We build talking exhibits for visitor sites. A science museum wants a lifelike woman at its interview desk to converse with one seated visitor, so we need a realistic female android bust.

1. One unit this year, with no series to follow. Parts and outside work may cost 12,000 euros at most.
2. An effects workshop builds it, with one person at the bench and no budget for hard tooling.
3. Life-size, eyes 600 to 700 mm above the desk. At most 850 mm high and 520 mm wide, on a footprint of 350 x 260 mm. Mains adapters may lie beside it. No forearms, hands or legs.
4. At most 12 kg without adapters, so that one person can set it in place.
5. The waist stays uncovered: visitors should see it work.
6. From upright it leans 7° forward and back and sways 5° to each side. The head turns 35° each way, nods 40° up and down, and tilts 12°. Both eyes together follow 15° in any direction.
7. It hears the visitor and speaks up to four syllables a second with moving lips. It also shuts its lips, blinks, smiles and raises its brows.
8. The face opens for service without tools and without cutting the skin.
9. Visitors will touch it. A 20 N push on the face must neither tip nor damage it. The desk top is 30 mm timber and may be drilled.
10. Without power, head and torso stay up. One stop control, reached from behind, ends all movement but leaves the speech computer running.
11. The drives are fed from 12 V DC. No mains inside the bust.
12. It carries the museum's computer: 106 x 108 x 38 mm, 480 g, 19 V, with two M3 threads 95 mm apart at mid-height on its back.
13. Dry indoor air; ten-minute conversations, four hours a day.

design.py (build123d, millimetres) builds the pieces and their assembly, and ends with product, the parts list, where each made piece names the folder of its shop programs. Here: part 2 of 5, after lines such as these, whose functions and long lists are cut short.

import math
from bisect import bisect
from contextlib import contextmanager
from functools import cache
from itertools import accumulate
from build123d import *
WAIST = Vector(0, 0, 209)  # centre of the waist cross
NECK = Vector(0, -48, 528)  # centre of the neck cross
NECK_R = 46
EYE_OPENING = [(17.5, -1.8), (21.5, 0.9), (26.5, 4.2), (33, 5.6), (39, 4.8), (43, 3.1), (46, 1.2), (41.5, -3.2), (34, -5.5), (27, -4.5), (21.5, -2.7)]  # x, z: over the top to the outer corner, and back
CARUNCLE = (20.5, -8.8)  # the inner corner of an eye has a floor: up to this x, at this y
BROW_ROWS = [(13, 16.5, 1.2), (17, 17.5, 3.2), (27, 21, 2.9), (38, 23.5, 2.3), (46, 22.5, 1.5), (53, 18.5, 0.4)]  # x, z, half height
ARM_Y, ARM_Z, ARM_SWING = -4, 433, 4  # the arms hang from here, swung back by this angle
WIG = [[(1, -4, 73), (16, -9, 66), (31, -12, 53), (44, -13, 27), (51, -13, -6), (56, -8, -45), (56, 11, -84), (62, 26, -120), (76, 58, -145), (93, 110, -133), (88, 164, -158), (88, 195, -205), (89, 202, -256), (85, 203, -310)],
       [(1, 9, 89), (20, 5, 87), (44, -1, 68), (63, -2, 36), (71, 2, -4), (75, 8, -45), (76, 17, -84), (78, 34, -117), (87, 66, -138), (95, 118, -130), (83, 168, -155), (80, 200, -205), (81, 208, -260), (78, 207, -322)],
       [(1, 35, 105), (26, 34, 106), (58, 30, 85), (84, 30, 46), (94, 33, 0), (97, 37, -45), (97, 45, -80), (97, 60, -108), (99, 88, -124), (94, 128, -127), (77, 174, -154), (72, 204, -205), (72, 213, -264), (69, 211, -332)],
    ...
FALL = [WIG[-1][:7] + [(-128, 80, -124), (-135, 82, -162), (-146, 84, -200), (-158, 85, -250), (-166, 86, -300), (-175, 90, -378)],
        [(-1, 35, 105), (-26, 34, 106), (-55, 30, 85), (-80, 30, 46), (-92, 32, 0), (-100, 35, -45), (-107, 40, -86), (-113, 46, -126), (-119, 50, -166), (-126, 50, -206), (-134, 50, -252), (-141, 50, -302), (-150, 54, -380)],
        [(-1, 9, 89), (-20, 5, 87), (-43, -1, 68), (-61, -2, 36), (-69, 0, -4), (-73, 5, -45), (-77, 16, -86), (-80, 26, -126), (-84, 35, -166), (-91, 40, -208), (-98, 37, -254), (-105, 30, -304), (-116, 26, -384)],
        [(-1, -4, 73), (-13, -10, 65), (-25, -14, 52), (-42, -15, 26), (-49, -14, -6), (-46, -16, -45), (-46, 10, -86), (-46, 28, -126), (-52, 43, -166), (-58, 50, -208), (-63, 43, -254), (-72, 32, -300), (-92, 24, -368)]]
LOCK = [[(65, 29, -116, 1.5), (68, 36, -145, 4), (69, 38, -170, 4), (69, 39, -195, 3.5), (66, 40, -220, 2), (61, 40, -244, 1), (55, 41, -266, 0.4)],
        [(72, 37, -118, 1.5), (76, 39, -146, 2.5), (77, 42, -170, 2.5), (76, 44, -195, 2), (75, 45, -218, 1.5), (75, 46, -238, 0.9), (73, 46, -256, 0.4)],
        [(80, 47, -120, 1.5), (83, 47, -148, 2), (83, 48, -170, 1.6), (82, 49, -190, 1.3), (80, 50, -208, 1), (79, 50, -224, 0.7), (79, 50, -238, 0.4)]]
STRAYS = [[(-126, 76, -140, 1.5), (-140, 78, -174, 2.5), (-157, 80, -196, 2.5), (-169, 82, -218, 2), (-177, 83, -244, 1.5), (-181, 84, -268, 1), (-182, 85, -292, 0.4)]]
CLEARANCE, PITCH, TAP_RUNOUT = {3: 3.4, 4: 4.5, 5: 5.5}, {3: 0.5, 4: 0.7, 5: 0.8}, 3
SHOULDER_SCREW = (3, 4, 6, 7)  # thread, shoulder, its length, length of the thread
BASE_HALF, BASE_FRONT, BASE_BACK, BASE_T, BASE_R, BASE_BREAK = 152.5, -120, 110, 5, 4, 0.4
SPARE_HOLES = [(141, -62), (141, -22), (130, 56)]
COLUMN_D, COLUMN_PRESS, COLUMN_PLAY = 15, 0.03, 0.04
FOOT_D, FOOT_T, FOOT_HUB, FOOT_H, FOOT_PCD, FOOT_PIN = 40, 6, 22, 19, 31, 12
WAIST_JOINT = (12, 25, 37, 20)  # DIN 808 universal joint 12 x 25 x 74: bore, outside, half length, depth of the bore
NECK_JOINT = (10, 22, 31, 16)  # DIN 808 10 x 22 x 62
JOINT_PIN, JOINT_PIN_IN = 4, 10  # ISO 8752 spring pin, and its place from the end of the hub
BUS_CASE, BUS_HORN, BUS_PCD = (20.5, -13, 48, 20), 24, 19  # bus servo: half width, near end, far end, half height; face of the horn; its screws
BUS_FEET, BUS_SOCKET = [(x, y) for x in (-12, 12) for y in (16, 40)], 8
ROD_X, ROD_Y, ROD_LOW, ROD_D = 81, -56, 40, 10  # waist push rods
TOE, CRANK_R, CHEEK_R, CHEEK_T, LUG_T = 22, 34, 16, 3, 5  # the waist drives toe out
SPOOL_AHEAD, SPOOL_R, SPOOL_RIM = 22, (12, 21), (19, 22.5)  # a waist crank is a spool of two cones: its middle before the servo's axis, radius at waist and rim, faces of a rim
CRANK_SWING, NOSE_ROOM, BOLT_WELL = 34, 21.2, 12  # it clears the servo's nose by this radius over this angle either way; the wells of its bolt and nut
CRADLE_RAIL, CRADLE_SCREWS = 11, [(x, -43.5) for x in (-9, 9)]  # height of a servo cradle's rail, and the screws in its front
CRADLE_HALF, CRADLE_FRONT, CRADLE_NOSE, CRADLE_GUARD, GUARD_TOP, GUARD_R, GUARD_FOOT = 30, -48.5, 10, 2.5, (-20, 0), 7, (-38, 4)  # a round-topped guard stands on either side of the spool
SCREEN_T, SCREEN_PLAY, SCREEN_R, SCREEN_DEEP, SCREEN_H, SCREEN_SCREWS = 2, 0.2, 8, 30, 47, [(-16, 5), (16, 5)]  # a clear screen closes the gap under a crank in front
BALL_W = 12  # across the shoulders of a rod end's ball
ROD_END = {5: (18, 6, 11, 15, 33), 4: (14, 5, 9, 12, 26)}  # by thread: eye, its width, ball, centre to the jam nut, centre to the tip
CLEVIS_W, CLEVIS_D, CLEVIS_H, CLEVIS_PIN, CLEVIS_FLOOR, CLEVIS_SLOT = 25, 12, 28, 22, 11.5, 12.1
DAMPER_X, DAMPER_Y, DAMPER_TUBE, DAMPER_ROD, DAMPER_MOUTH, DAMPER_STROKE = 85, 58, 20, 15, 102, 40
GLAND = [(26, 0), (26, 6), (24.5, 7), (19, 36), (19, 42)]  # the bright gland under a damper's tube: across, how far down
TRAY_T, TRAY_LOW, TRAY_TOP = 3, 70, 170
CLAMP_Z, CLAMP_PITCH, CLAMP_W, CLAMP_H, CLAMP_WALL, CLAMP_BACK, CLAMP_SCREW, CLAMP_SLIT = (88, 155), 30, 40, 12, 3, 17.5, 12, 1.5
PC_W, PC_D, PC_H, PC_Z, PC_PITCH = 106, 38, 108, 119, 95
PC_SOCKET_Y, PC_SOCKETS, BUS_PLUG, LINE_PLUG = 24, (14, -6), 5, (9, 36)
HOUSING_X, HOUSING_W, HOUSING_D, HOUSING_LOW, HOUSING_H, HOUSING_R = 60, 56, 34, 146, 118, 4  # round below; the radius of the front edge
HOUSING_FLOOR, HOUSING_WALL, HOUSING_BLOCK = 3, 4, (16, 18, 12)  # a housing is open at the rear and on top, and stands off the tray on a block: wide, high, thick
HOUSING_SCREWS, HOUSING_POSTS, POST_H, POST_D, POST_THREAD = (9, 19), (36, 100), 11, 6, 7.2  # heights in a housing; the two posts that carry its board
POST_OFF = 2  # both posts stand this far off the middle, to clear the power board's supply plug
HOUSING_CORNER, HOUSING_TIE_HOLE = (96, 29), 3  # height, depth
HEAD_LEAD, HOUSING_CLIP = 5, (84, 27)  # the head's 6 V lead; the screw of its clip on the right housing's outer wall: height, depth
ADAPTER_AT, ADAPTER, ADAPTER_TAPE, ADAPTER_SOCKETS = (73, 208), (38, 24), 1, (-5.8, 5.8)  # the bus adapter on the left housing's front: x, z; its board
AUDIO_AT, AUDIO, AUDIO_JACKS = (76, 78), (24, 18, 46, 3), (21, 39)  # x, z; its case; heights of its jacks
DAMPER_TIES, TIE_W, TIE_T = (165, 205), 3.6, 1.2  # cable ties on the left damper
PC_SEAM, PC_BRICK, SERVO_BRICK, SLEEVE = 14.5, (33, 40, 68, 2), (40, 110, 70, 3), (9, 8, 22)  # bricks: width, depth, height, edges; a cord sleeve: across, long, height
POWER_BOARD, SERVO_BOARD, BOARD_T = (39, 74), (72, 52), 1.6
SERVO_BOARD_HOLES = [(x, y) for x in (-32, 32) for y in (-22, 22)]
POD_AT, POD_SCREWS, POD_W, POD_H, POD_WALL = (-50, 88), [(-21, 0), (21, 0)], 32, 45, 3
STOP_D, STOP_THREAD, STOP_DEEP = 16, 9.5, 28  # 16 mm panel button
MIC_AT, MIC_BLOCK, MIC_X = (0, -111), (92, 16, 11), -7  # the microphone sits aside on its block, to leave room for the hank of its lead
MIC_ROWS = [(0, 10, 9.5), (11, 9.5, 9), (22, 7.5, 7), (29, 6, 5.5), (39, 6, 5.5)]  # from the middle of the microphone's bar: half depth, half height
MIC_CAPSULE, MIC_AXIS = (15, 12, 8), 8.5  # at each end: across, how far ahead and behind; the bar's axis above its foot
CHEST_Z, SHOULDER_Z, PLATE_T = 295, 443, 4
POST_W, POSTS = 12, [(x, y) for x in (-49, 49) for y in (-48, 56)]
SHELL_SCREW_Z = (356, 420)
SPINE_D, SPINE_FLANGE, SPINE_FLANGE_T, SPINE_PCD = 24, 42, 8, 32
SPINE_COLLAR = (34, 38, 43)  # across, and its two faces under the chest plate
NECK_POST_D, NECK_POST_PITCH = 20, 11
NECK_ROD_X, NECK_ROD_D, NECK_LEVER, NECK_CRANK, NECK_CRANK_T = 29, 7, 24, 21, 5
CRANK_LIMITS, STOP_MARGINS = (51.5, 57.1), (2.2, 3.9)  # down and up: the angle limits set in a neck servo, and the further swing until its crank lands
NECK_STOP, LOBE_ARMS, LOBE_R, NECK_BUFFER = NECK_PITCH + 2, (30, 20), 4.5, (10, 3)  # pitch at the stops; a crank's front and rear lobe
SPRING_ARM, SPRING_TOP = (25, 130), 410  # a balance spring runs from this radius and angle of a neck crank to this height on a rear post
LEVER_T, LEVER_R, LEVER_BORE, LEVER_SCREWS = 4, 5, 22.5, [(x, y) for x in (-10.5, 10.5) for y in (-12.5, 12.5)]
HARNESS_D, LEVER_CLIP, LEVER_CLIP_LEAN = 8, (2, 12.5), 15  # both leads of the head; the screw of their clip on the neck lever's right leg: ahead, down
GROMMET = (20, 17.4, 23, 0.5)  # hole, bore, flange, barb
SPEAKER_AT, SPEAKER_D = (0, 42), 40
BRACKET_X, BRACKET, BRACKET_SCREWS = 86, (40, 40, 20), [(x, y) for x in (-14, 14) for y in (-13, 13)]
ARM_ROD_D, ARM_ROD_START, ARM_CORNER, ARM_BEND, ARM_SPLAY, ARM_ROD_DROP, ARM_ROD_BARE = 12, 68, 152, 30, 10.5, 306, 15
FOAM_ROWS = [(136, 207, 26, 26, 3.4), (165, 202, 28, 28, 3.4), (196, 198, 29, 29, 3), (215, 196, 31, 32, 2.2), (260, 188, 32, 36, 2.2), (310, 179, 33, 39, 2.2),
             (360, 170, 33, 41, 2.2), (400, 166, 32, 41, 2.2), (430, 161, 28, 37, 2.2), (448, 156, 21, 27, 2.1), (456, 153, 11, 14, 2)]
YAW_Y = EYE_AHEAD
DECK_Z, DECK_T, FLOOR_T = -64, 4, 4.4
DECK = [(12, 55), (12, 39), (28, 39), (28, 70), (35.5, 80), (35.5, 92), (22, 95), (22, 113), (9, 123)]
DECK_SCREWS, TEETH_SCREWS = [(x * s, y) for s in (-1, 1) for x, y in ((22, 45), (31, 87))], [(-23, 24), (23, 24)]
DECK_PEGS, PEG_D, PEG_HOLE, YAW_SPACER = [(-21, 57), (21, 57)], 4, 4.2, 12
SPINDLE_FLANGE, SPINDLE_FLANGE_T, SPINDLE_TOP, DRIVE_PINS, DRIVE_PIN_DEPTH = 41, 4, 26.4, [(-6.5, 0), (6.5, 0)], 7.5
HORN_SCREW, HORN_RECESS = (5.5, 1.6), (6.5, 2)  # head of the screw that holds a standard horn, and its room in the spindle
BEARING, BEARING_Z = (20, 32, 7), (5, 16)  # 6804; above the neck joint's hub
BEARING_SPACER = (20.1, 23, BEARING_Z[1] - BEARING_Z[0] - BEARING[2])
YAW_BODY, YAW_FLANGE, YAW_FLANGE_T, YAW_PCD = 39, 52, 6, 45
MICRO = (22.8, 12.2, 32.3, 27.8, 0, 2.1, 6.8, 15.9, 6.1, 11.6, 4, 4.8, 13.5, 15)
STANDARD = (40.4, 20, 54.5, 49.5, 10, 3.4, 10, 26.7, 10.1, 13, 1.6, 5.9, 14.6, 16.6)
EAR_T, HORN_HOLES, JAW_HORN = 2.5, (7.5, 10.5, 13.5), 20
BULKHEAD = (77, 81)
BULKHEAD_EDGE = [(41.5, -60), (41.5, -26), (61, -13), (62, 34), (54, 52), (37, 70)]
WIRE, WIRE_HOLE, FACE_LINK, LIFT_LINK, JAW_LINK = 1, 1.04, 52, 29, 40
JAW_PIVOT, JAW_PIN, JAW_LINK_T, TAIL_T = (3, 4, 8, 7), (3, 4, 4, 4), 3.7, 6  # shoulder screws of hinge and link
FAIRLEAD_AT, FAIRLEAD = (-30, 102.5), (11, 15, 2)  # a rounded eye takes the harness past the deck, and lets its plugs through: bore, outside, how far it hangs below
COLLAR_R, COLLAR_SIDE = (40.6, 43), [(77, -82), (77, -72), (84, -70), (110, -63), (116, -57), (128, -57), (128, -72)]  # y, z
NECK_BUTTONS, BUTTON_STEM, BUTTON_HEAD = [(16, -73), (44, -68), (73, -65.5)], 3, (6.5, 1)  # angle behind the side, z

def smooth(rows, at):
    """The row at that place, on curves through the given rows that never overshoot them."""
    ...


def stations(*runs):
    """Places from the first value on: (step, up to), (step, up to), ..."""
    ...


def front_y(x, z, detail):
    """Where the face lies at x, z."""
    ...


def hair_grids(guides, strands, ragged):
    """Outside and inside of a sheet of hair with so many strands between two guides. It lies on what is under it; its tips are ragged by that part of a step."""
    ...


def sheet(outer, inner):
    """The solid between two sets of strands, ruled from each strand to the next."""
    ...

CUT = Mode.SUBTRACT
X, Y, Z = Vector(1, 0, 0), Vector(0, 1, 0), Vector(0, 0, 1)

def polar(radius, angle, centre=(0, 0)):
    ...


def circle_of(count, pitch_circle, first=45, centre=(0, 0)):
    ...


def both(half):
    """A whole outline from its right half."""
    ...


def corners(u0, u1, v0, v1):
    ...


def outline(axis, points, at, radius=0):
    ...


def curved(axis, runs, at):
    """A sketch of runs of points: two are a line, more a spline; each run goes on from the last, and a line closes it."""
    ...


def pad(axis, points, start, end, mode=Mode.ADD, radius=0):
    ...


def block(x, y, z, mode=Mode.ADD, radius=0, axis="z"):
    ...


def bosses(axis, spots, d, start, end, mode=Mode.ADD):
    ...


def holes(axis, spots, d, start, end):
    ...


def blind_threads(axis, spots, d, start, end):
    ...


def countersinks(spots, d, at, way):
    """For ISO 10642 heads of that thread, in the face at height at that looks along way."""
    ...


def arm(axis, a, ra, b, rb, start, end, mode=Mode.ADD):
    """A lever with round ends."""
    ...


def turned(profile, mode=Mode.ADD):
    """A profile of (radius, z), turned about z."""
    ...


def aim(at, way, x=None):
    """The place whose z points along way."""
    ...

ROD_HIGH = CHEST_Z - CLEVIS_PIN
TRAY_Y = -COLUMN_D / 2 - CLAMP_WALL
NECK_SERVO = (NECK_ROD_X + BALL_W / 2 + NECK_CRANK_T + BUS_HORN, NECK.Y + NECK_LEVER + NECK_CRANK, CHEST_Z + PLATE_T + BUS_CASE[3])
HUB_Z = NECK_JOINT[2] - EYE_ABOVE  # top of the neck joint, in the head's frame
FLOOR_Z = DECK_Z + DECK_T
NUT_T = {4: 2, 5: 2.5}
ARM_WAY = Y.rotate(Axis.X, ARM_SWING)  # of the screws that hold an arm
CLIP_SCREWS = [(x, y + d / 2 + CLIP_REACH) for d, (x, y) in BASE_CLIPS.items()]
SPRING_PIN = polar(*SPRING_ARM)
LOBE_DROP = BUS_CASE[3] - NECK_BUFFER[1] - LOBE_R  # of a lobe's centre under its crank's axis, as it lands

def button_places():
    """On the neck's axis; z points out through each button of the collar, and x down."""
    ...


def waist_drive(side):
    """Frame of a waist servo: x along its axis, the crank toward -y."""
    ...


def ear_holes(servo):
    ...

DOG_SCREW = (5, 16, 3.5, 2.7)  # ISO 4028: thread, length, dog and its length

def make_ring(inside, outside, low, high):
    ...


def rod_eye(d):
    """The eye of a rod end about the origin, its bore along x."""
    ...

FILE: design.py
def make_rod_end(d):
    eye, tip = ROD_END[d][0], ROD_END[d][4]
    with BuildPart() as end:
        add(rod_eye(d))
        turned([(0, eye / 2 - 1.5), (d / 2, eye / 2 - 1.5), (d / 2, tip - 0.5), (d / 2 - 0.5, tip), (0, tip)])
    return end.part


def make_ball(d):
    """With its two conical spacers."""
    waist, seat = d / 2 + 0.6, d / 2 + 1.7
    with BuildPart() as ball:
        Sphere(ROD_END[d][2] / 2, rotation=(0, 90, 0))
        revolve(outline("z", both([(BALL_W / 2, 0), (BALL_W / 2, seat), (BALL_W / 2 - 0.4, seat), (BALL_W / 2 - 1.4, waist)]), 0), Axis.X)
        holes("x", [(0, 0)], d, -BALL_W, BALL_W)
    return ball.part


def make_damper_tube():
    mouth = DAMPER_MOUTH - ROD_HIGH
    with BuildPart() as tube:
        add(rod_eye(5))
        turned([(0, -7.5), (2.6, -7.5), (2.6, -13), (DAMPER_TUBE / 2, -17), (DAMPER_TUBE / 2, mouth), (DAMPER_ROD / 2 + 0.04, mouth), (DAMPER_ROD / 2 + 0.04, mouth + 75), (0, mouth + 75)])
    return tube.part


def make_damper_gland():
    """It guides the rod and holds the seal; z = 0 is the mouth of the tube."""
    bore, (wide, length) = DAMPER_ROD / 2 + 0.04, GLAND[-1]
    with BuildPart() as gland:
        turned([(bore, 0), *((d / 2, -down) for d, down in GLAND), (wide / 2 - 1, -length - 1), (bore, -length - 1)])
    return gland.part


def make_damper_rod():
    top = DAMPER_MOUTH + 45 - BASE_T - CLEVIS_PIN
    with BuildPart() as rod:
        add(rod_eye(5))
        turned([(0, 7.5), (2.6, 7.5), (2.6, 9.5), (DAMPER_ROD / 2, 10.5), (DAMPER_ROD / 2, top), (0, top)])
    return rod.part


def make_bus_servo():
    half, near, far, high = BUS_CASE
    with BuildPart() as case:
        pad("x", [(near, 8 - high), (near + 8, -high), (far, -high), (far, high), (near + 8, high), (near, high - 8)], -half, half, radius=2)
        for x in (-BUS_SOCKET, BUS_SOCKET):
            block((x - 5, x + 5), (far - 4, far), (-3, 3), CUT)  # bus sockets
        holes("x", [(0, 0)], 8.1, -half, half)
        holes("z", BUS_FEET, 3, -high, 8 - high)
    return case.part


def make_bus_horn():
    """Horn and idler on the output shaft."""
    with BuildPart() as horn:
        bosses("x", [(0, 0)], 8, -BUS_HORN, BUS_HORN)
        for lo, hi in ((-BUS_HORN, -BUS_CASE[0] - 0.1), (BUS_CASE[0] + 0.1, BUS_HORN)):
            bosses("x", [(0, 0)], 25, lo, hi)
        holes("x", circle_of(4, BUS_PCD), 3, -BUS_HORN, BUS_HORN)
    return horn.part


def make_servo_case(servo):
    """The underside of the ears lies on z = 0, the output on z, the long end toward -x."""
    length, wide, ears, _, _, hole, up, down, end, collar, high, spline = servo[:12]
    with BuildPart() as case:
        block((end - length, end), (-wide / 2, wide / 2), (-down, up), radius=0.6)
        block((end - (length + ears) / 2, end + (ears - length) / 2), (-wide / 2, wide / 2), (0, EAR_T), radius=1)
        bosses("z", [(0, 0)], collar, up, up + high)
        holes("z", ear_holes(servo), hole, 0, EAR_T)
        holes("z", [(0, 0)], spline + 0.1, up - 2, up + high)
    return case.part


def servo_spline(servo):
    up, high, spline, top = servo[6], servo[10], servo[11], servo[13]
    turned([(0, up - 1.9), (spline / 2, up - 1.9), (spline / 2, up + high + 0.5), (spline / 2 + 1.2, up + high + 0.5), (spline / 2 + 1.2, top), (0, top)])
    bosses("z", [(0, 0)], HORN_SCREW[0], top, top + HORN_SCREW[1])


SPLINE_TOP = 13.4


def make_micro_spline():
    with BuildPart() as spline:
        bosses("z", [(0, 0)], MICRO[11], MICRO[6] - 1.9, SPLINE_TOP)
        holes("z", [(0, 0)], 2, 8, SPLINE_TOP)
    return spline.part


def make_micro_horn():
    with BuildPart() as horn:
        bosses("z", [(0, 0)], MICRO[11] + 2.4, MICRO[6] + MICRO[10] + 0.5, MICRO[13])
        arm("z", (0, 0), 3, (HORN_HOLES[-1], 0), 1.8, *MICRO[12:])
        holes("z", [(r, 0) for r in HORN_HOLES], WIRE_HOLE, *MICRO[12:])
        holes("z", [(0, 0)], MICRO[11], 0, SPLINE_TOP)
        holes("z", [(0, 0)], 2.2, 0, MICRO[13])
    return horn.part


def make_jaw_horn():
    under, top = STANDARD[13] - JAW_PIN[3], STANDARD[13]
    with BuildPart() as horn:
        servo_spline(STANDARD)
        arm("z", (0, 0), 6, (JAW_HORN, 0), 3.5, under, top)
        holes("z", [(JAW_HORN, 0)], JAW_PIN[0], under, top)  # tapped
    return horn.part


def make_yaw_horn():
    with BuildPart() as horn:
        servo_spline(STANDARD)
        bosses("z", [(0, 0)], 20, *STANDARD[12:])
        holes("z", DRIVE_PINS, 3.05, *STANDARD[12:])
    return horn.part


def make_computer():
    """Its back lies on y = 0."""
    with BuildPart() as pc:
        block((-PC_W / 2, PC_W / 2), (3 - PC_D, 0), (-PC_H / 2, PC_H / 2), radius=9, axis="y")
        block((1 - PC_W / 2, PC_W / 2 - 1), (-PC_D, 3 - PC_D), (1 - PC_H / 2, PC_H / 2 - 1), radius=8, axis="y")
        fillet(pc.faces().sort_by(Axis.Y)[0].edges(), 1.5)
        block((-PC_W, PC_W), (-PC_SEAM, 0.6 - PC_SEAM), (-PC_H, PC_H), CUT)  # seam of the rear cover
        block((0.5 - PC_W / 2, PC_W / 2 - 0.5), (-PC_SEAM, 0.6 - PC_SEAM), (0.5 - PC_H / 2, PC_H / 2 - 0.5), radius=8.5, axis="y")
        holes("y", [(-35, 42)], 9, -PC_D, 0.8 - PC_D)  # power button
        bosses("y", [(-35, 42)], 7, -PC_D, 1 - PC_D)
        for s in (-1, 1):  # USB sockets and vents
            for z in (*PC_SOCKETS, -26):
                block(sorted((s * (PC_W / 2 - 9), s * PC_W / 2)), (-PC_SOCKET_Y - 2.3, 2.3 - PC_SOCKET_Y), (z - 6.05, z + 6.05), CUT)
        for y in (-12, -8, -4):
            block((-32, 32), (y - 1, y + 1), (PC_H / 2 - 2, PC_H / 2), CUT)
        holes("y", [(-PC_PITCH / 2, 0), (PC_PITCH / 2, 0)], 3, -8, 0)
    return pc.part


def make_usb_plug():
    with BuildPart() as plug:
        block((0, 20), (-4, 4), (-8, 8), radius=2, axis="x")
        block((-8.5, 0), (-2.25, 2.25), (-6, 6))
        bosses("x", [(0, 0)], 6, 20, 25)
    return plug.part


def make_box_unit(wide, deep, high, radius):
    """A moulded case that stands on z = 0, with the seam between its halves."""
    with BuildPart() as unit:
        Box(wide, deep, high, align=(Align.CENTER, Align.CENTER, Align.MIN))
        fillet(unit.edges(), radius)
        with BuildSketch(Plane.YZ):
            with Locations((0, high / 2)):
                Rectangle(deep + 2, high + 2)
                RectangleRounded(deep - 1, high - 1, radius, mode=CUT)
        extrude(amount=0.3, both=True, mode=CUT)
    return unit.part


def make_computer_supply():
    (d, long, high), front = SLEEVE, -PC_BRICK[1] / 2
    with BuildPart() as brick:
        add(make_box_unit(*PC_BRICK))
        bosses("y", [(0, high)], d - 3, front - long, front + 1)
        for y in range(0, long, 3):
            bosses("y", [(0, high)], d - y / 3, front - y - 2, front - y)
    return brick.part


def make_servo_supply():
    side = SERVO_BRICK[0] / 2
    with BuildPart() as brick:
        add(make_box_unit(*SERVO_BRICK))
        block((side - 0.4, side), (-46, 26), (14, 56), CUT, 2, "x")  # recess of the rating plate
    return brick.part


def make_cable_tie():
    """Closed round a damper, its tail cut off."""
    r = DAMPER_TUBE / 2
    with BuildPart() as tie:
        turned(corners(r, r + TIE_T, -TIE_W / 2, TIE_W / 2))
        block((r + TIE_T / 2, r + 5), (-3, 3), (-3, 3), radius=0.8, axis="x")
    return tie.part


def make_converter():
    with BuildPart() as converter:
        block((-15, 15), (-37, 37), (0, 2), radius=3)
        block((-15, 15), (-26, 26), (2, 20))
        for x in (-10, -5, 0, 5, 10):
            block((x - 1.2, x + 1.2), (-26, 26), (15, 20), CUT)
        holes("z", [(0, s * (HOUSING_POSTS[1] - HOUSING_POSTS[0]) / 2) for s in (-1, 1)], 3.4, 0, 2)
    return converter.part


ADAPTER_TOP = ADAPTER_TAPE + BOARD_T
ADAPTER_PLUGS = [Pos(ADAPTER[0] / 2, y, ADAPTER_TOP + 3.8) * Rot(0, 0, -90) for y in ADAPTER_SOCKETS]


def make_bus_adapter():
    """A bare module on a pad of foam tape: USB socket below, two bus sockets at its end."""
    (x, y), top = (v / 2 for v in ADAPTER), ADAPTER_TOP
    with BuildPart() as adapter:
        block((-x, x), (-y, y), (ADAPTER_TAPE, top), radius=1)
        block((5 - x, x - 8), (1 - y, y - 1), (0, ADAPTER_TAPE))
        holes("z", [(2.5 - x, s * (y - 2.5)) for s in (-1, 1)], 2.2, 0, top)
        block((-4, 4), (-y - 1, 8 - y), (top, top + 4))  # USB socket
        block((-3.4, 3.4), (-y - 1, 5 - y), (top + 0.5, top + 3.5), CUT)
        block((-12.5, -5.5), (-2, 5), (top, top + 1.4))  # bridge chip, line driver, crystal
        block((3, 8), (-1.5, 2.5), (top, top + 1.6))
        block((-14, -6), (-8, -4.5), (top, top + 3), radius=1.6)
        bosses("z", [(-1, 7), (5.5, 7)], 5, top, top + 5.5)  # capacitors
        block((-13.8, -6.2), (8, 10.5), (top, top + 2.5))  # pin header
        bosses("z", [(-10 + 2.54 * k, 9.25) for k in (-1, 0, 1)], 0.8, top, top + 8)
        block((x - 7, x), (0.4 - y, y - 0.4), (top, top + 7.6))
        for v in ADAPTER_SOCKETS:
            block((x - 4, x), (v - 5, v + 5), (top + 0.8, top + 6.8), CUT)
    return adapter.part


def make_audio_adapter():
    """Two jacks in front, a volume wheel in its side."""
    side, front = AUDIO[0] / 2, -AUDIO[1] / 2
    jacks = [(4, z) for z in AUDIO_JACKS]
    with BuildPart() as adapter:
        add(make_box_unit(*AUDIO))
        bosses("y", jacks, 7, front - 1.5, front + 1)
        holes("y", jacks, 3.6, front - 1.5, front + 8)
        for z in (6, 9, 12):
            block((-8, 8), (front, front + 1), (z - 0.6, z + 0.6), CUT)  # vents
        bosses("y", [(side - 4, 33)], 13, -1.5, 1.5)
    return adapter.part


def make_terminal_plug():
    """A plug with four screw terminals, latched into its in-line socket; the lead runs along z."""
    poles = [3.5 * (k - 1.5) for k in range(4)]
    with BuildPart() as plug:
        pad("x", [(4, -11), (4, 11), (-4, 11), (-7, 9), (-7, 3.5), (-3, 2.5), (-3, 0), (-4.5, 0), (-4.5, -3.5), (-7, -3.5), (-7, -9), (-4, -11)], -7.7, 7.7)
        block((-3, 3), (4, 5.2), (-3, 4))  # latch
        for s in (-1, 1):
            holes("y", [(x, s * 6.2) for x in poles], 2.7, -7, -4.5)  # screws
            holes("z", [(x, 0) for x in poles], 2.4, s * 11, s * 8)  # wire entries
    return plug.part


def make_bus_plug():
    with BuildPart() as plug:
        block((-5.02, 5.02), (-3.9, BUS_PLUG), (-2.97, 2.97))
        block((-3, 3), (BUS_PLUG - 1, BUS_PLUG), (2.97, 3.8))
    return plug.part


def make_lead_plug(d, length):
    with BuildPart() as plug:
        turned([(0, 0), (0.28 * d, 0), (0.36 * d, 0.3 * length), (d / 2, 0.35 * length), (d / 2, length - 1), (d / 2 - 1, length), (0, length)])
    return plug.part


def make_lead_sleeve(bore, d, length):
    neck = (bore + d) / 4
    with BuildPart() as sleeve:
        turned([(bore / 2, 0), (neck, 0), (d / 2, 0.15 * length), (d / 2, 0.85 * length), (neck, length), (bore / 2, length)])
    return sleeve.part


def make_lead_boot(bore, d, length):
    """A tapered, ribbed strain relief."""
    tip = bore / 2 + 0.7
    with BuildPart() as boot:
        turned([(bore / 2, 0), (d / 2 - 1, 0), (d / 2, 1), (d / 2, 0.4 * length), (tip, length), (bore / 2, length)])
        for part in (0.5, 0.62, 0.74):
            turned(corners(tip, d, part * length, part * length + 1), CUT)
    return boot.part


def make_microphone():
    """A bar that swells in the middle, with a capsule behind a domed grille at each end."""
    rows, (d, ahead, behind) = [(-x, *r) for x, *r in MIC_ROWS[:0:-1]] + MIC_ROWS, MIC_CAPSULE
    end, r = MIC_ROWS[-1][0], d / 2
    with BuildPart(mode=Mode.PRIVATE) as capsule:
        turned([(0, -behind), (r - 2.5, -behind), (r, 2.5 - behind), (r, ahead - 1), (r - 1, ahead), (r - 2.2, ahead), (r - 2.2, ahead - 1.5), (r - 5, ahead - 0.3), (0, ahead)])
    with BuildPart() as bar:
        add(Solid.make_loft([Wire.make_ellipse(*smooth(rows, x), Plane((x, 0, MIC_AXIS), x_dir=Y, z_dir=X)) for x in stations(-end, (6, end))]))
        add([aim((s * end, 0, MIC_AXIS), -Y, -Z) * capsule.part for s in (-1, 1)])
        split(bisect_by=Plane.XY)
        block((-22, 22), (-5, 5), (0, 4), radius=4)  # foot
    return bar.part


def make_speaker():
    r = SPEAKER_D / 2
    with BuildPart() as speaker:
        turned([(0, 2), (r - 3, 0.6), (r - 3, 0), (r, 0), (r, 2), (10, 4), (10, 5.5), (0, 5.5)])
    return speaker.part


def make_stop_button():
    """The panel's face is z = 0."""
    r = STOP_D / 2
    with BuildPart() as button:
        turned([(0, -STOP_DEEP), (r - 0.7, -STOP_DEEP), (r - 0.7, -STOP_THREAD), (r, -STOP_THREAD), (r, 0), (10, 0), (10, 5), (6.5, 5), (6.5, 13), (15, 13), (15, 27), (0, 27)])
        fillet(button.edges().filter_by(GeomType.CIRCLE).sort_by(Axis.Z)[-1], 7)
        for y in (-3, 3):
            block((-1.4, 1.4), (y - 0.25, y + 0.25), (-STOP_DEEP - 6, -STOP_DEEP))  # solder tabs
    return button.part


def wisp(rows):
    """A few hairs that thin out toward their tips."""
    rows = [(-z, x, y, half) for x, y, z, half in rows]
    levels = [(z, *smooth(rows, z)) for z in stations(rows[0][0], (12, rows[-1][0]))]
    return Solid.make_loft([Wire.make_polygon([(x - half, y, -z), (x, y - 0.6 * half, -z), (x + half, y, -z), (x, y + 0.6 * half, -z)]) for z, x, y, half in levels])


def make_wig():
    return sheet(*hair_grids(WIG, 8, 0.45)).fuse(*map(wisp, LOCK))


def make_wig_fall():
    return sheet(*hair_grids(FALL, 10, 0.6)).fuse(*map(wisp, STRAYS))


def make_brow(side):
    rows = [(x, *smooth(BROW_ROWS, x)) for x in stations(BROW_ROWS[0][0], (2.5, BROW_ROWS[-1][0]))]
    grid = lambda out: [[Vector(side * x, front_y(x, z + t * high, 2) - out * (1.3 - 0.6 * t * t), z + t * high) for x, z, high in rows] for t in (-1, -0.5, 0, 0.5, 1)]
    return sheet(grid(0.7), grid(0))


def make_lashes(side):
    """A fringe along the upper rim of an eye's opening, longest toward the outer corner."""
    rim, places = EYE_OPENING[:7], stations(CARUNCLE[0], (0.8, EYE_OPENING[6][0]))

    def strand(root, out, rise):
        rows = [(x, smooth(rim, x)[0], (1.4 + 2.4 * math.sin(2.2 * k / len(places))) * (1 - 0.35 * (k % 2))) for k, x in enumerate(places)]
        return [Vector(side * x, front_y(x, z + root, 2) - out * long, z + rise) for x, z, long in rows]
    return sheet([strand(1.5, 0, 1.5), strand(0.8, 0.5, 1), strand(0.2, 1, 0.4)], [strand(0.2, 0, 0.2), strand(0.2, 0.35, -1), strand(0.2, 1, -0.4)])


# ---- Base and waist
def waist_feet(spots):
    return [(p.X, p.Y) for s in (-1, 1) for p in ((waist_drive(s) * Pos(x, y, 0)).position for x, y in spots)]


def base_screws():
    """Countersunk from below, by thread."""
    return {3: waist_feet(BUS_FEET) + [(POD_AT[0] + x, POD_AT[1] + y) for x, y in POD_SCREWS], 4: circle_of(4, FOOT_PCD), 5: [(-DAMPER_X, DAMPER_Y), (DAMPER_X, DAMPER_Y)]}


def make_base_plate(broken=True):
    with BuildPart() as plate:
        block((-BASE_HALF, BASE_HALF), (BASE_FRONT, BASE_BACK), (0, BASE_T), radius=BASE_R)
        if broken:
            chamfer(plate.edges().filter_by(Plane.XY), BASE_BREAK)
        holes("z", both(SPARE_HOLES), 5, 0, BASE_T)
        holes("z", CLIP_SCREWS, 4, 0, BASE_T)  # tapped
        holes("z", waist_feet(CRADLE_SCREWS), 3, 0, BASE_T)  # tapped
        for d, spots in base_screws().items():
            holes("z", spots, CLEARANCE[d], 0, BASE_T)
            countersinks(spots, d, 0, -1)
    return plate.part


FOOT = [(COLUMN_D / 2, 0), (FOOT_D / 2, 0), (FOOT_D / 2, FOOT_T - 0.5), (FOOT_D / 2 - 0.5, FOOT_T), (FOOT_HUB / 2 + 1, FOOT_T), (FOOT_HUB / 2, FOOT_H - 1), (FOOT_HUB / 2 - 1, FOOT_H), (COLUMN_D / 2, FOOT_H)]


def make_column_foot():
    with BuildPart() as foot:
        turned(FOOT)
        holes("z", circle_of(4, FOOT_PCD), 4, 0, FOOT_T)
        holes("x", [(0, FOOT_PIN)], JOINT_PIN, -FOOT_D, FOOT_D)
    return foot.part


def spigot(joint, shoulder):
    """The end of a shaft in a universal joint's hub, upward from its shoulder."""
    r, top = joint[0] / 2 - 0.015, shoulder + joint[3] - 1
    return [(r, shoulder), (r, top - 0.6), (r - 0.6, top), (0, top)]


COLUMN_H = WAIST.Z - WAIST_JOINT[2] - BASE_T
COLUMN = [(0, 0), (COLUMN_D / 2 - 0.6, 0), ((COLUMN_D + COLUMN_PRESS) / 2, 1), ((COLUMN_D + COLUMN_PRESS) / 2, FOOT_H), ((COLUMN_D - COLUMN_PLAY) / 2, FOOT_H + 1), ((COLUMN_D - COLUMN_PLAY) / 2, COLUMN_H), *spigot(WAIST_JOINT, COLUMN_H)]
SPINE_H = CHEST_Z - WAIST.Z - WAIST_JOINT[2]
SPINE = [(0, 0), (SPINE_FLANGE / 2, 0), (SPINE_FLANGE / 2, SPINE_FLANGE_T), (SPINE_D / 2, SPINE_FLANGE_T), (SPINE_D / 2, SPINE_H - 0.6), (SPINE_D / 2 - 0.6, SPINE_H), *spigot(WAIST_JOINT, SPINE_H)]
NECK_POST_H = NECK.Z - NECK_JOINT[2] - SHOULDER_Z - PLATE_T
NECK_POST = [(0, 0), (NECK_POST_D / 2, 0), (NECK_POST_D / 2, NECK_POST_H - 0.6), (NECK_POST_D / 2 - 0.6, NECK_POST_H), *spigot(NECK_JOINT, NECK_POST_H)]
NECK_POST_SCREWS, NECK_POST_TAP = [(-NECK_POST_PITCH / 2, 0), (NECK_POST_PITCH / 2, 0)], 10


def make_column():
    with BuildPart() as column:
        turned(COLUMN)
        holes("x", [(0, FOOT_PIN), (0, COLUMN_H + JOINT_PIN_IN)], JOINT_PIN, -10, 10)
    return column.part

def make_spine():
    """Drawn on its flange; it hangs under the chest plate."""
    with BuildPart() as spine:
        turned(SPINE)
        bosses("z", [(0, 0)], *SPINE_COLLAR)
        holes("z", circle_of(4, SPINE_PCD), 4, 0, SPINE_FLANGE_T)
        holes("y", [(0, SPINE_H + JOINT_PIN_IN)], JOINT_PIN, -10, 10)
    return spine.part


def make_servo_cradle():
    """In the frame of its servo."""
    half, _, far, high = BUS_CASE
    low, well = BASE_T - ROD_LOW, SPOOL_RIM[1] + 1
    rail, (front, rear) = low + CRADLE_RAIL, GUARD_FOOT
    crown = [polar(GUARD_R, a, GUARD_TOP) for a in (35, 65, 95, 125, 155)]
    with BuildPart() as cradle:
        block((-CRADLE_HALF, CRADLE_HALF), (CRADLE_FRONT, rear + CRADLE_NOSE + 1), (low, rail), radius=CRADLE_NOSE)
        fillet(cradle.edges().group_by(Axis.Z)[-1], 1.5)
        for s in (-1, 1):
            guard = curved("x", [[(front, rail - 2), (rear, rail - 2)], [(rear, rail - 2), crown[0]], crown], s * CRADLE_HALF)
            extrude(guard, amount=CRADLE_GUARD, dir=X * -s)
        holes("x", [(0, 0)], BUS_PCD + 7.5, -CRADLE_HALF, CRADLE_HALF)  # clears the screws of the horns
        block((-half + 3, half - 3), (10, far - 2), (low, -high), radius=6)
        block((-well, well), (CRADLE_FRONT + 8, 8), (low, rail), CUT, 5)
        holes("z", CRADLE_SCREWS, CLEARANCE[3], low, rail)
        holes("y", [(x, low + z) for x, z in SCREEN_SCREWS], 2.3, CRADLE_FRONT, CRADLE_FRONT + 9)
        block((-7, 7), (20, far - 10), (low, -high), CUT, 3)
        holes("z", BUS_FEET, CLEARANCE[3], low, -high)
    return cradle.part


def make_crank_screen():
    """A clear sheet, folded round the front of a cradle. Drawn on its front: y is its height."""
    with BuildPart() as screen:
        channel(CRADLE_HALF + SCREEN_PLAY + SCREEN_T, SCREEN_DEEP, SCREEN_T, SCREEN_R, 0, SCREEN_H)
        holes("z", SCREEN_SCREWS, CLEARANCE[3], 0, SCREEN_T)
    return screen.part


def make_waist_crank():
    """A spool with a cheek on horn and idler. The rod's eye lies in its waist."""
    inner, outer, lug = BUS_HORN, BUS_HORN + CHEEK_T, BALL_W / 2
    (waist, rim), middle, pin = SPOOL_R, (-SPOOL_AHEAD, 0), (-CRANK_R, 0)
    cone = [(lug, 0), (lug, waist), (SPOOL_RIM[0], rim), (SPOOL_RIM[1] - 1.5, rim), (SPOOL_RIM[1], rim - 1.5), (SPOOL_RIM[1], 0)]
    throat = polar(NOSE_ROOM, 90 + CRANK_SWING)
    mouth = polar(2 * rim, CRANK_SWING, throat)
    with BuildPart() as crank:
        revolve(outline("z", [(x, r - SPOOL_AHEAD) for x, r in cone], 0), Axis((0, *middle), X))
        arm("x", (0, 0), CHEEK_R, middle, 11.5, SPOOL_RIM[1], outer)
        arm("x", middle, 10, pin, 9, lug, SPOOL_RIM[0] - 2)
        holes("x", [(0, 0)], 2 * NOSE_ROOM, 0, inner)
        pad("x", [throat, mouth, (mouth[0], -mouth[1]), (throat[0], -throat[1])], 0, inner, CUT)
        holes("x", circle_of(4, BUS_PCD), CLEARANCE[3], inner, outer)
        holes("x", [pin], 5.2, lug, lug + LUG_T)
        holes("x", [pin], BOLT_WELL, lug + LUG_T, outer)
        mirror(about=Plane.YZ)
        block((-lug, lug), (-NOSE_ROOM - 3, -NOSE_ROOM - 0.2), (-10, 3))  # bridge between the cones
    return crank.part


def rod_length(d, balls):
    return balls - 2 * (ROD_END[d][3] + NUT_T[d])


def rod_tap(d):
    return ROD_END[d][4] - ROD_END[d][3] - NUT_T[d] + 2


def make_push_rod(outside, d, balls):
    length = rod_length(d, balls)
    with BuildPart() as rod:
        bosses("z", [(0, 0)], outside, 0, length)
        blind_threads("z", [(0, 0)], d, 0, rod_tap(d))
        blind_threads("z", [(0, 0)], d, length, length - rod_tap(d))
    return rod.part


def make_waist_rod():
    return make_push_rod(ROD_D, 5, ROD_HIGH - ROD_LOW)


def make_neck_rod():
    return make_push_rod(NECK_ROD_D, 4, NECK.Z - NECK_SERVO[2])


def make_clevis():
    with BuildPart() as clevis:
        block((-CLEVIS_W / 2, CLEVIS_W / 2), (-CLEVIS_D / 2, CLEVIS_D / 2), (0, CLEVIS_H))
        block((-CLEVIS_SLOT / 2, CLEVIS_SLOT / 2), (-CLEVIS_D, CLEVIS_D), (CLEVIS_FLOOR, CLEVIS_H), CUT)
        holes("x", [(0, CLEVIS_PIN)], 5, -CLEVIS_W / 2, 0)  # tapped
        holes("x", [(0, CLEVIS_PIN)], 5.1, 0, CLEVIS_W / 2)
        holes("z", [(0, 0)], 5, 0, CLEVIS_FLOOR)
    return clevis.part


TRAY_CLAMP_SCREWS = [(s * CLAMP_PITCH / 2, z) for s in (-1, 1) for z in CLAMP_Z]
TRAY_HOUSING_SCREWS = [(s * HOUSING_X, HOUSING_LOW + z) for s in (-1, 1) for z in HOUSING_SCREWS]
TRAY_PC_SCREWS = [(-PC_PITCH / 2, PC_Z), (PC_PITCH / 2, PC_Z)]


def make_tray():
    """Drawn flat: y is its height, and z points to the front."""
    with BuildPart() as tray:
        pad("z", [(-54, TRAY_LOW), (54, TRAY_LOW), (84, 82), (84, 122), (54, 122), (54, 149), (68, 149), (68, TRAY_TOP), (-68, TRAY_TOP), (-68, 149), (-54, 149)], 0, TRAY_T, radius=4)
        for s in (-1, 1):
            block(sorted((s * 12, s * 38)), (102, 140), (0, TRAY_T), CUT, 5)
        holes("z", TRAY_CLAMP_SCREWS + TRAY_PC_SCREWS, CLEARANCE[3], 0, TRAY_T)
        countersinks(TRAY_CLAMP_SCREWS, 3, TRAY_T, 1)
        holes("z", TRAY_HOUSING_SCREWS, 3, 0, TRAY_T)
    return tray.part


CLAMP_TAP = 9


def make_tray_clamp():
    with BuildPart() as clamp:
        block((-CLAMP_W / 2, CLAMP_W / 2), (TRAY_Y, CLAMP_BACK), (-CLAMP_H / 2, CLAMP_H / 2))
        holes("z", [(0, 0)], COLUMN_D, -CLAMP_H, CLAMP_H)
        block((-CLAMP_SLIT / 2, CLAMP_SLIT / 2), (0, CLAMP_BACK), (-CLAMP_H, CLAMP_H), CUT)
        blind_threads("y", [(-CLAMP_PITCH / 2, 0), (CLAMP_PITCH / 2, 0)], 3, TRAY_Y, TRAY_Y + CLAMP_TAP)
        holes("x", [(CLAMP_SCREW, 0)], CLEARANCE[4], 0, CLAMP_W / 2)
        holes("x", [(CLAMP_SCREW, 0)], 4, -CLAMP_W / 2, 0)  # tapped
    return clamp.part


def channel(half, deep, t, r, start, end):
    """A bent U along y, its web on z = 0 to t and its legs toward +z; half and deep are outside sizes."""
    pad("y", corners(-half, half, 0, deep + 2 * (r + t)), start, end, radius=r + t)
    pad("y", corners(t - half, half - t, t, deep + 3 * (r + t)), start, end, CUT, r)
    block((-half, half), (start, end), (deep, deep + 3 * (r + t)), CUT)


HOUSING_HOLES = [(0, z) for z in HOUSING_SCREWS]


def scoop(wall, start, end, mode=Mode.ADD):
    """A housing's outline, so far inside its walls."""
    r, middle = HOUSING_W / 2 - wall, HOUSING_W / 2
    block((-r, r), (middle, HOUSING_H), (start, end), mode)
    bosses("z", [(0, middle)], 2 * r, start, end, mode)


def make_housing():
    """Drawn on its front: y is its height."""
    posts = [(POST_OFF, z) for z in HOUSING_POSTS]
    with BuildPart() as housing:
        scoop(0, 0, HOUSING_D)
        fillet(housing.edges().group_by(Axis.Z)[0].sort_by(Axis.Y)[:-1], HOUSING_R)
        scoop(HOUSING_WALL, HOUSING_FLOOR, HOUSING_D, CUT)
        bosses("z", posts, POST_D, HOUSING_FLOOR, POST_H)
        blind_threads("z", posts, 3, POST_H, POST_H - POST_THREAD)
        holes("z", HOUSING_HOLES, CLEARANCE[3], 0, HOUSING_FLOOR)
        holes("x", [HOUSING_CORNER], HOUSING_TIE_HOLE, -HOUSING_W, HOUSING_W)
        holes("x", [HOUSING_CLIP], 3, 0, HOUSING_W / 2)  # tapped
    return housing.part


BLOCK_HOLES = [(0, z - sum(HOUSING_SCREWS) / 2) for z in HOUSING_SCREWS]


def make_housing_block():
    with BuildPart() as spacer:
        Box(*HOUSING_BLOCK, align=(Align.CENTER, Align.CENTER, Align.MIN))
        holes("z", BLOCK_HOLES, CLEARANCE[3], 0, HOUSING_BLOCK[2])
    return spacer.part


def make_power_board():
    with BuildPart() as board:
        block(*[(-s / 2, s / 2) for s in POWER_BOARD], (0, BOARD_T))
        holes("z", [(POST_OFF, s * (HOUSING_POSTS[1] - HOUSING_POSTS[0]) / 2) for s in (-1, 1)], 3.2, 0, BOARD_T)
    return board.part


def make_servo_board():
    with BuildPart() as board:
        block(*[(-s / 2, s / 2) for s in SERVO_BOARD], (0, BOARD_T))
        holes("z", SERVO_BOARD_HOLES, 2.2, 0, BOARD_T)
    return board.part


def make_stop_pod():
    """Open below; the button stands on top, where a palm reaches it from behind."""
    half, inside = POD_W / 2, POD_W / 2 - POD_WALL
    with BuildPart() as pod:
        block((POD_SCREWS[0][0] - 5, POD_SCREWS[1][0] + 5), (-6, 6), (0, 7), radius=3)
        block((-half, half), (-half, half), (0, POD_H), radius=4)
        block((-inside, inside), (-inside, inside), (0, POD_H - POD_WALL), CUT, 1)
        block((-1.4, 1.4), (-half, -inside), (0, 3), CUT)  # grips the lead against the base
        holes("z", [(0, 0)], STOP_D + 0.3, 0, POD_H)
        holes("z", POD_SCREWS, 4, 0, 7)
    return pod.part


def make_microphone_block():
    with BuildPart() as wood:
        Box(*MIC_BLOCK, align=(Align.CENTER, Align.CENTER, Align.MIN))
    return wood.part


# ---- Torso frame
def neck_feet():
    return [(s * NECK_SERVO[0] + x, NECK_SERVO[1] + y) for s in (-1, 1) for x, y in BUS_FEET]


CHEST_CLEVISES = both([(ROD_X, ROD_Y), (DAMPER_X, DAMPER_Y)])
CHEST_CABLE_HOLE, SHOULDER_CABLE_HOLE = (0, -44), (0, -6)


def make_chest_plate():
    with BuildPart() as plate:
        pad("z", both([(92, -68), (98, -52), (104, 0), (99, 65)]), 0, PLATE_T, radius=6)
        for s in (-1, 1):
            block(sorted((s * 17.5, s * 43.5)), (-25, -5), (0, PLATE_T), CUT, 4)  # the neck cranks dip in here
            block(sorted((s * 58, s * 92)), (-40, 2), (0, PLATE_T), CUT, 6)
        holes("z", [CHEST_CABLE_HOLE], GROMMET[0], 0, PLATE_T)
        holes("z", [SPEAKER_AT], SPEAKER_D - 7, 0, PLATE_T)
        holes("z", POSTS + CHEST_CLEVISES, CLEARANCE[5], 0, PLATE_T)
        holes("z", circle_of(4, SPINE_PCD), CLEARANCE[4], 0, PLATE_T)
        holes("z", neck_feet(), CLEARANCE[3], 0, PLATE_T)
    return plate.part


def bracket_screws():
    return [(s * BRACKET_X + x, ARM_Y + y) for s in (-1, 1) for x, y in BRACKET_SCREWS]


def make_shoulder_plate():
    with BuildPart() as plate:
        pad("z", both([(14, -59), (56, -55), (108, -24), (108, 18), (56, 62.5)]), 0, PLATE_T, radius=5)
        for s in (-1, 1):
            block((s * NECK_ROD_X - 9, s * NECK_ROD_X + 9), (-38, -10), (0, PLATE_T), CUT, 6)
        holes("z", [SHOULDER_CABLE_HOLE], GROMMET[0], 0, PLATE_T)
        holes("z", POSTS, CLEARANCE[5], 0, PLATE_T)
        holes("z", bracket_screws() + [(x, NECK.Y) for x, _ in NECK_POST_SCREWS], CLEARANCE[4], 0, PLATE_T)
    return plate.part


POST_LENGTH, POST_TAP = SHOULDER_Z - CHEST_Z - PLATE_T, 14


def make_post():
    with BuildPart() as post:
        Box(POST_W, POST_W, POST_LENGTH, align=(Align.CENTER, Align.CENTER, Align.MIN))
        blind_threads("z", [(0, 0)], 5, 0, POST_TAP)
        blind_threads("z", [(0, 0)], 5, POST_LENGTH, POST_LENGTH - POST_TAP)
        holes("y", [(0, z - CHEST_Z - PLATE_T) for z in SHELL_SCREW_Z], 3, -POST_W, POST_W)
        holes("x", [(0, SPRING_TOP - CHEST_Z - PLATE_T)], SHOULDER_SCREW[0], -POST_W, POST_W)  # tapped, for a spring post
    return post.part


BRACKET_SET_SCREWS, DOG_HOLE = (-6, 6), 3.7


def make_arm_bracket():
    with BuildPart() as bracket:
        Box(*BRACKET)
        holes("x", [(0, 0)], ARM_ROD_D + 0.1, -BRACKET[0], BRACKET[0])
        holes("z", BRACKET_SCREWS, 4, -BRACKET[2], BRACKET[2])
        add([Solid.make_cylinder(DOG_SCREW[0] / 2, BRACKET[1], Plane((x, 0, 0), z_dir=ARM_WAY)) for x in BRACKET_SET_SCREWS], mode=CUT)
    return bracket.part


def arm_tip(short=0):
    return Vector(ARM_CORNER, 0, 0) + Vector(0, 0, short - ARM_ROD_DROP).rotate(Axis.Y, -ARM_SPLAY)


def make_arm_rod():
    with BuildPart() as rod:
        with BuildLine() as path:
            FilletPolyline((ARM_ROD_START, 0, 0), (ARM_CORNER, 0, 0), arm_tip(), radius=ARM_BEND)
        with BuildSketch(Plane.YZ.offset(ARM_ROD_START)):
            Circle(ARM_ROD_D / 2)
        sweep(path=path.line)
        holes("y", [(BRACKET_X + x, 0) for x in BRACKET_SET_SCREWS], DOG_HOLE, -ARM_ROD_D, ARM_ROD_D)  # for the dogs of the set screws
    return rod.part


def foam_body():
    def ring(z):
        x, wide, deep, n = smooth(FOAM_ROWS, z)
        points = [polar((abs(math.cos(math.radians(t))) ** n + abs(math.sin(math.radians(t))) ** n) ** (-1 / n), t) for t in range(0, 360, 15)]
        return Wire([Edge.make_spline([(x + wide * u, deep * v, z - ARM_Z) for u, v in points], periodic=True, parameters=list(range(25)))])
    with BuildPart() as foam:
        add(Solid.make_loft([ring(z) for z in stations(FOAM_ROWS[0][0], (10, 436), (4, FOAM_ROWS[-1][0]))]))
        split(bisect_by=Plane(arm_tip(ARM_ROD_BARE), z_dir=Z.rotate(Axis.Y, -ARM_SPLAY)))
    return foam.part


def make_arm_foam():
    with BuildPart() as foam:
        add(foam_body())
        add(make_arm_rod(), mode=CUT)
    return foam.part


# ---- Neck
def make_neck_crank():
    """x points ahead and y up. It has an arm for the rod, one for the balance spring, and two lobes that land on the buffers."""
    (front, rear), (down, up) = LOBE_ARMS, map(sum, zip(CRANK_LIMITS, STOP_MARGINS))
    lobes = polar(front, down - math.degrees(math.asin(LOBE_DROP / front))), polar(rear, 180 - up + math.degrees(math.asin(LOBE_DROP / rear)))
    with BuildPart() as crank:
        arm("z", (0, 0), 15, (NECK_CRANK, 0), 6.5, 0, NECK_CRANK_T)
        for tip in (*lobes, SPRING_PIN):
            arm("z", (0, 0), 9, tip, LOBE_R, 0, NECK_CRANK_T)
        holes("z", circle_of(4, BUS_PCD), CLEARANCE[3], 0, NECK_CRANK_T)
        holes("z", [(NECK_CRANK, 0)], 4.1, 0, NECK_CRANK_T)
        holes("z", [SPRING_PIN], SHOULDER_SCREW[0], 0, NECK_CRANK_T)  # tapped
    return crank.part


def make_neck_post():
    with BuildPart() as post:
        turned(NECK_POST)
        blind_threads("z", NECK_POST_SCREWS, 4, 0, NECK_POST_TAP)
        holes("x", [(0, NECK_POST_H + JOINT_PIN_IN)], JOINT_PIN, -10, 10)
    return post.part


LEVER_HALF, LEVER_SPAN, LEVER_FRONT = NECK_ROD_X - BALL_W / 2, 22, 18  # short in front, to clear the open jaw
LEVER_LEG = [(LEVER_FRONT, 0), (LEVER_FRONT, 19), (-6, 19), (-NECK_LEVER + 9, NECK_JOINT[2] + 7), (-NECK_LEVER - 7, NECK_JOINT[2] + 7), (-NECK_LEVER - 7, 27), (-LEVER_SPAN, 19), (-LEVER_SPAN, 0)]


def make_neck_lever():
    """Drawn on its back; it hangs under the spindle's flange, with -y to the rear."""
    with BuildPart() as lever:
        channel(LEVER_HALF, NECK_JOINT[2] + 8, LEVER_T, LEVER_R, -40, 40)
        pad("x", LEVER_LEG, -LEVER_HALF, LEVER_HALF, Mode.INTERSECT)
        holes("z", [(0, 0)], LEVER_BORE, 0, LEVER_T)
        holes("z", LEVER_SCREWS, CLEARANCE[3], 0, LEVER_T)
        holes("x", [(-NECK_LEVER, NECK_JOINT[2])], 4.1, -LEVER_HALF, LEVER_HALF)
        holes("x", [LEVER_CLIP], 3, -LEVER_HALF, 0)  # tapped
    return lever.part


SEAT_IN, SEAT_OUT = (BEARING[0] + 0.01) / 2, (BEARING[1] + 0.01) / 2  # k5 and H7: the inner rings are pressed on, the outer rings slide
CLIP_Z, CLIP_GROOVE = BEARING_Z[1] + BEARING[2], (19, 1.3)  # DIN 471 20
SPINDLE = [*[(r, -z) for r, z in spigot(NECK_JOINT, 0)[::-1]], (SPINDLE_FLANGE / 2, 0), (SPINDLE_FLANGE / 2, SPINDLE_FLANGE_T), (11.5, SPINDLE_FLANGE_T), (11.5, BEARING_Z[0]),
           (SEAT_IN, BEARING_Z[0]), (SEAT_IN, SPINDLE_TOP - 0.3), (SEAT_IN - 0.3, SPINDLE_TOP), (0, SPINDLE_TOP)]


def make_yaw_spindle():
    with BuildPart() as spindle:
        turned(SPINDLE)
        turned(corners(CLIP_GROOVE[0] / 2, BEARING[0], CLIP_Z, CLIP_Z + CLIP_GROOVE[1]), CUT)
        holes("z", LEVER_SCREWS, 3, 0, SPINDLE_FLANGE_T)
        holes("z", DRIVE_PINS, 3, SPINDLE_TOP - DRIVE_PIN_DEPTH, SPINDLE_TOP)
        holes("z", [(0, 0)], HORN_RECESS[0], SPINDLE_TOP - HORN_RECESS[1], SPINDLE_TOP)
        holes("y", [(0, -JOINT_PIN_IN)], JOINT_PIN, -10, 10)
    return spindle.part


def make_bearing_spacer():
    """Between the two inner rings."""
    bore, outside, length = BEARING_SPACER
    return make_ring(bore, outside, 0, length)


YAW_TOP = DECK_Z - HUB_Z
YAW_OUTSIDE = [(YAW_BODY / 2, BEARING_Z[0]), (YAW_BODY / 2, YAW_TOP - YAW_FLANGE_T), (YAW_FLANGE / 2, YAW_TOP - YAW_FLANGE_T), (YAW_FLANGE / 2, YAW_TOP)]
YAW_BORE = [(SEAT_OUT + 0.5, YAW_TOP), (SEAT_OUT, YAW_TOP - 0.5), (SEAT_OUT, BEARING_Z[1]), (14.5, BEARING_Z[1]), (14.5, BEARING_Z[0] + BEARING[2]),
            (SEAT_OUT, BEARING_Z[0] + BEARING[2]), (SEAT_OUT, BEARING_Z[0] + 0.5), (SEAT_OUT + 0.5, BEARING_Z[0])]


def make_yaw_housing():
    with BuildPart() as housing:
        turned(YAW_OUTSIDE + YAW_BORE)
        holes("z", circle_of(4, YAW_PCD), 3, BEARING_Z[0], YAW_TOP)
    return housing.part


# ---- Head
YAW_SCREWS = circle_of(4, YAW_PCD, centre=(0, YAW_Y))
YAW_SERVO_SCREWS = [(v, YAW_Y - u) for u, v in ear_holes(STANDARD)]


def make_head_deck():
    """It stays on the neck with the yaw servo; the finished head is set on it and screwed from below."""
    with BuildPart() as deck:
        pad("z", both(DECK), 0, DECK_T, radius=4)
        holes("z", [(0, YAW_Y)], 22, 0, DECK_T)
        holes("z", YAW_SCREWS + DECK_SCREWS, CLEARANCE[3], 0, DECK_T)
        countersinks(YAW_SCREWS, 3, DECK_T, 1)
        holes("z", DECK_PEGS, PEG_HOLE, 0, DECK_T)
        holes("z", YAW_SERVO_SCREWS, 3, 0, DECK_T)  # tapped
    return deck.part


def neck_collar():
    """Open in front, where the jaw swings."""
    stem, head, top = BUTTON_STEM / 2, BUTTON_HEAD[0] / 2, NECK_R + BUTTON_HEAD[1]
    with BuildPart(mode=Mode.PRIVATE) as button:
        turned([(0, COLLAR_R[0] + 1), (stem, COLLAR_R[0] + 1), (stem, NECK_R), (head, NECK_R), (head, top - 0.2), (head - 0.5, top), (0, top)])
    with BuildPart(mode=Mode.PRIVATE) as collar:
        bosses("z", [(0, YAW_Y)], 2 * COLLAR_R[1], -90, -50)
        holes("z", [(0, YAW_Y)], 2 * COLLAR_R[0], -90, -50)
        pad("x", COLLAR_SIDE, -NECK_R, NECK_R, Mode.INTERSECT)
        for s in (-1, 1):
            pad("y", [(s * x, z) for x, z in ((36.5, FLOOR_Z), (BULKHEAD_EDGE[0][0], FLOOR_Z), (BULKHEAD_EDGE[0][0], -80), (39, -80))], BULKHEAD[0], BULKHEAD[1] + 6)
        add([place * button.part for place in button_places()])
    return collar.part


def fairlead():
    bore, outside, below = FAIRLEAD
    with BuildPart(mode=Mode.PRIVATE) as eye:
        revolve(outline("y", corners(bore / 2, outside / 2, DECK_Z - below, FLOOR_Z + FLOOR_T + 1), 0, 0.95), Axis.Z)
    return Pos(FAIRLEAD_AT) * eye.part
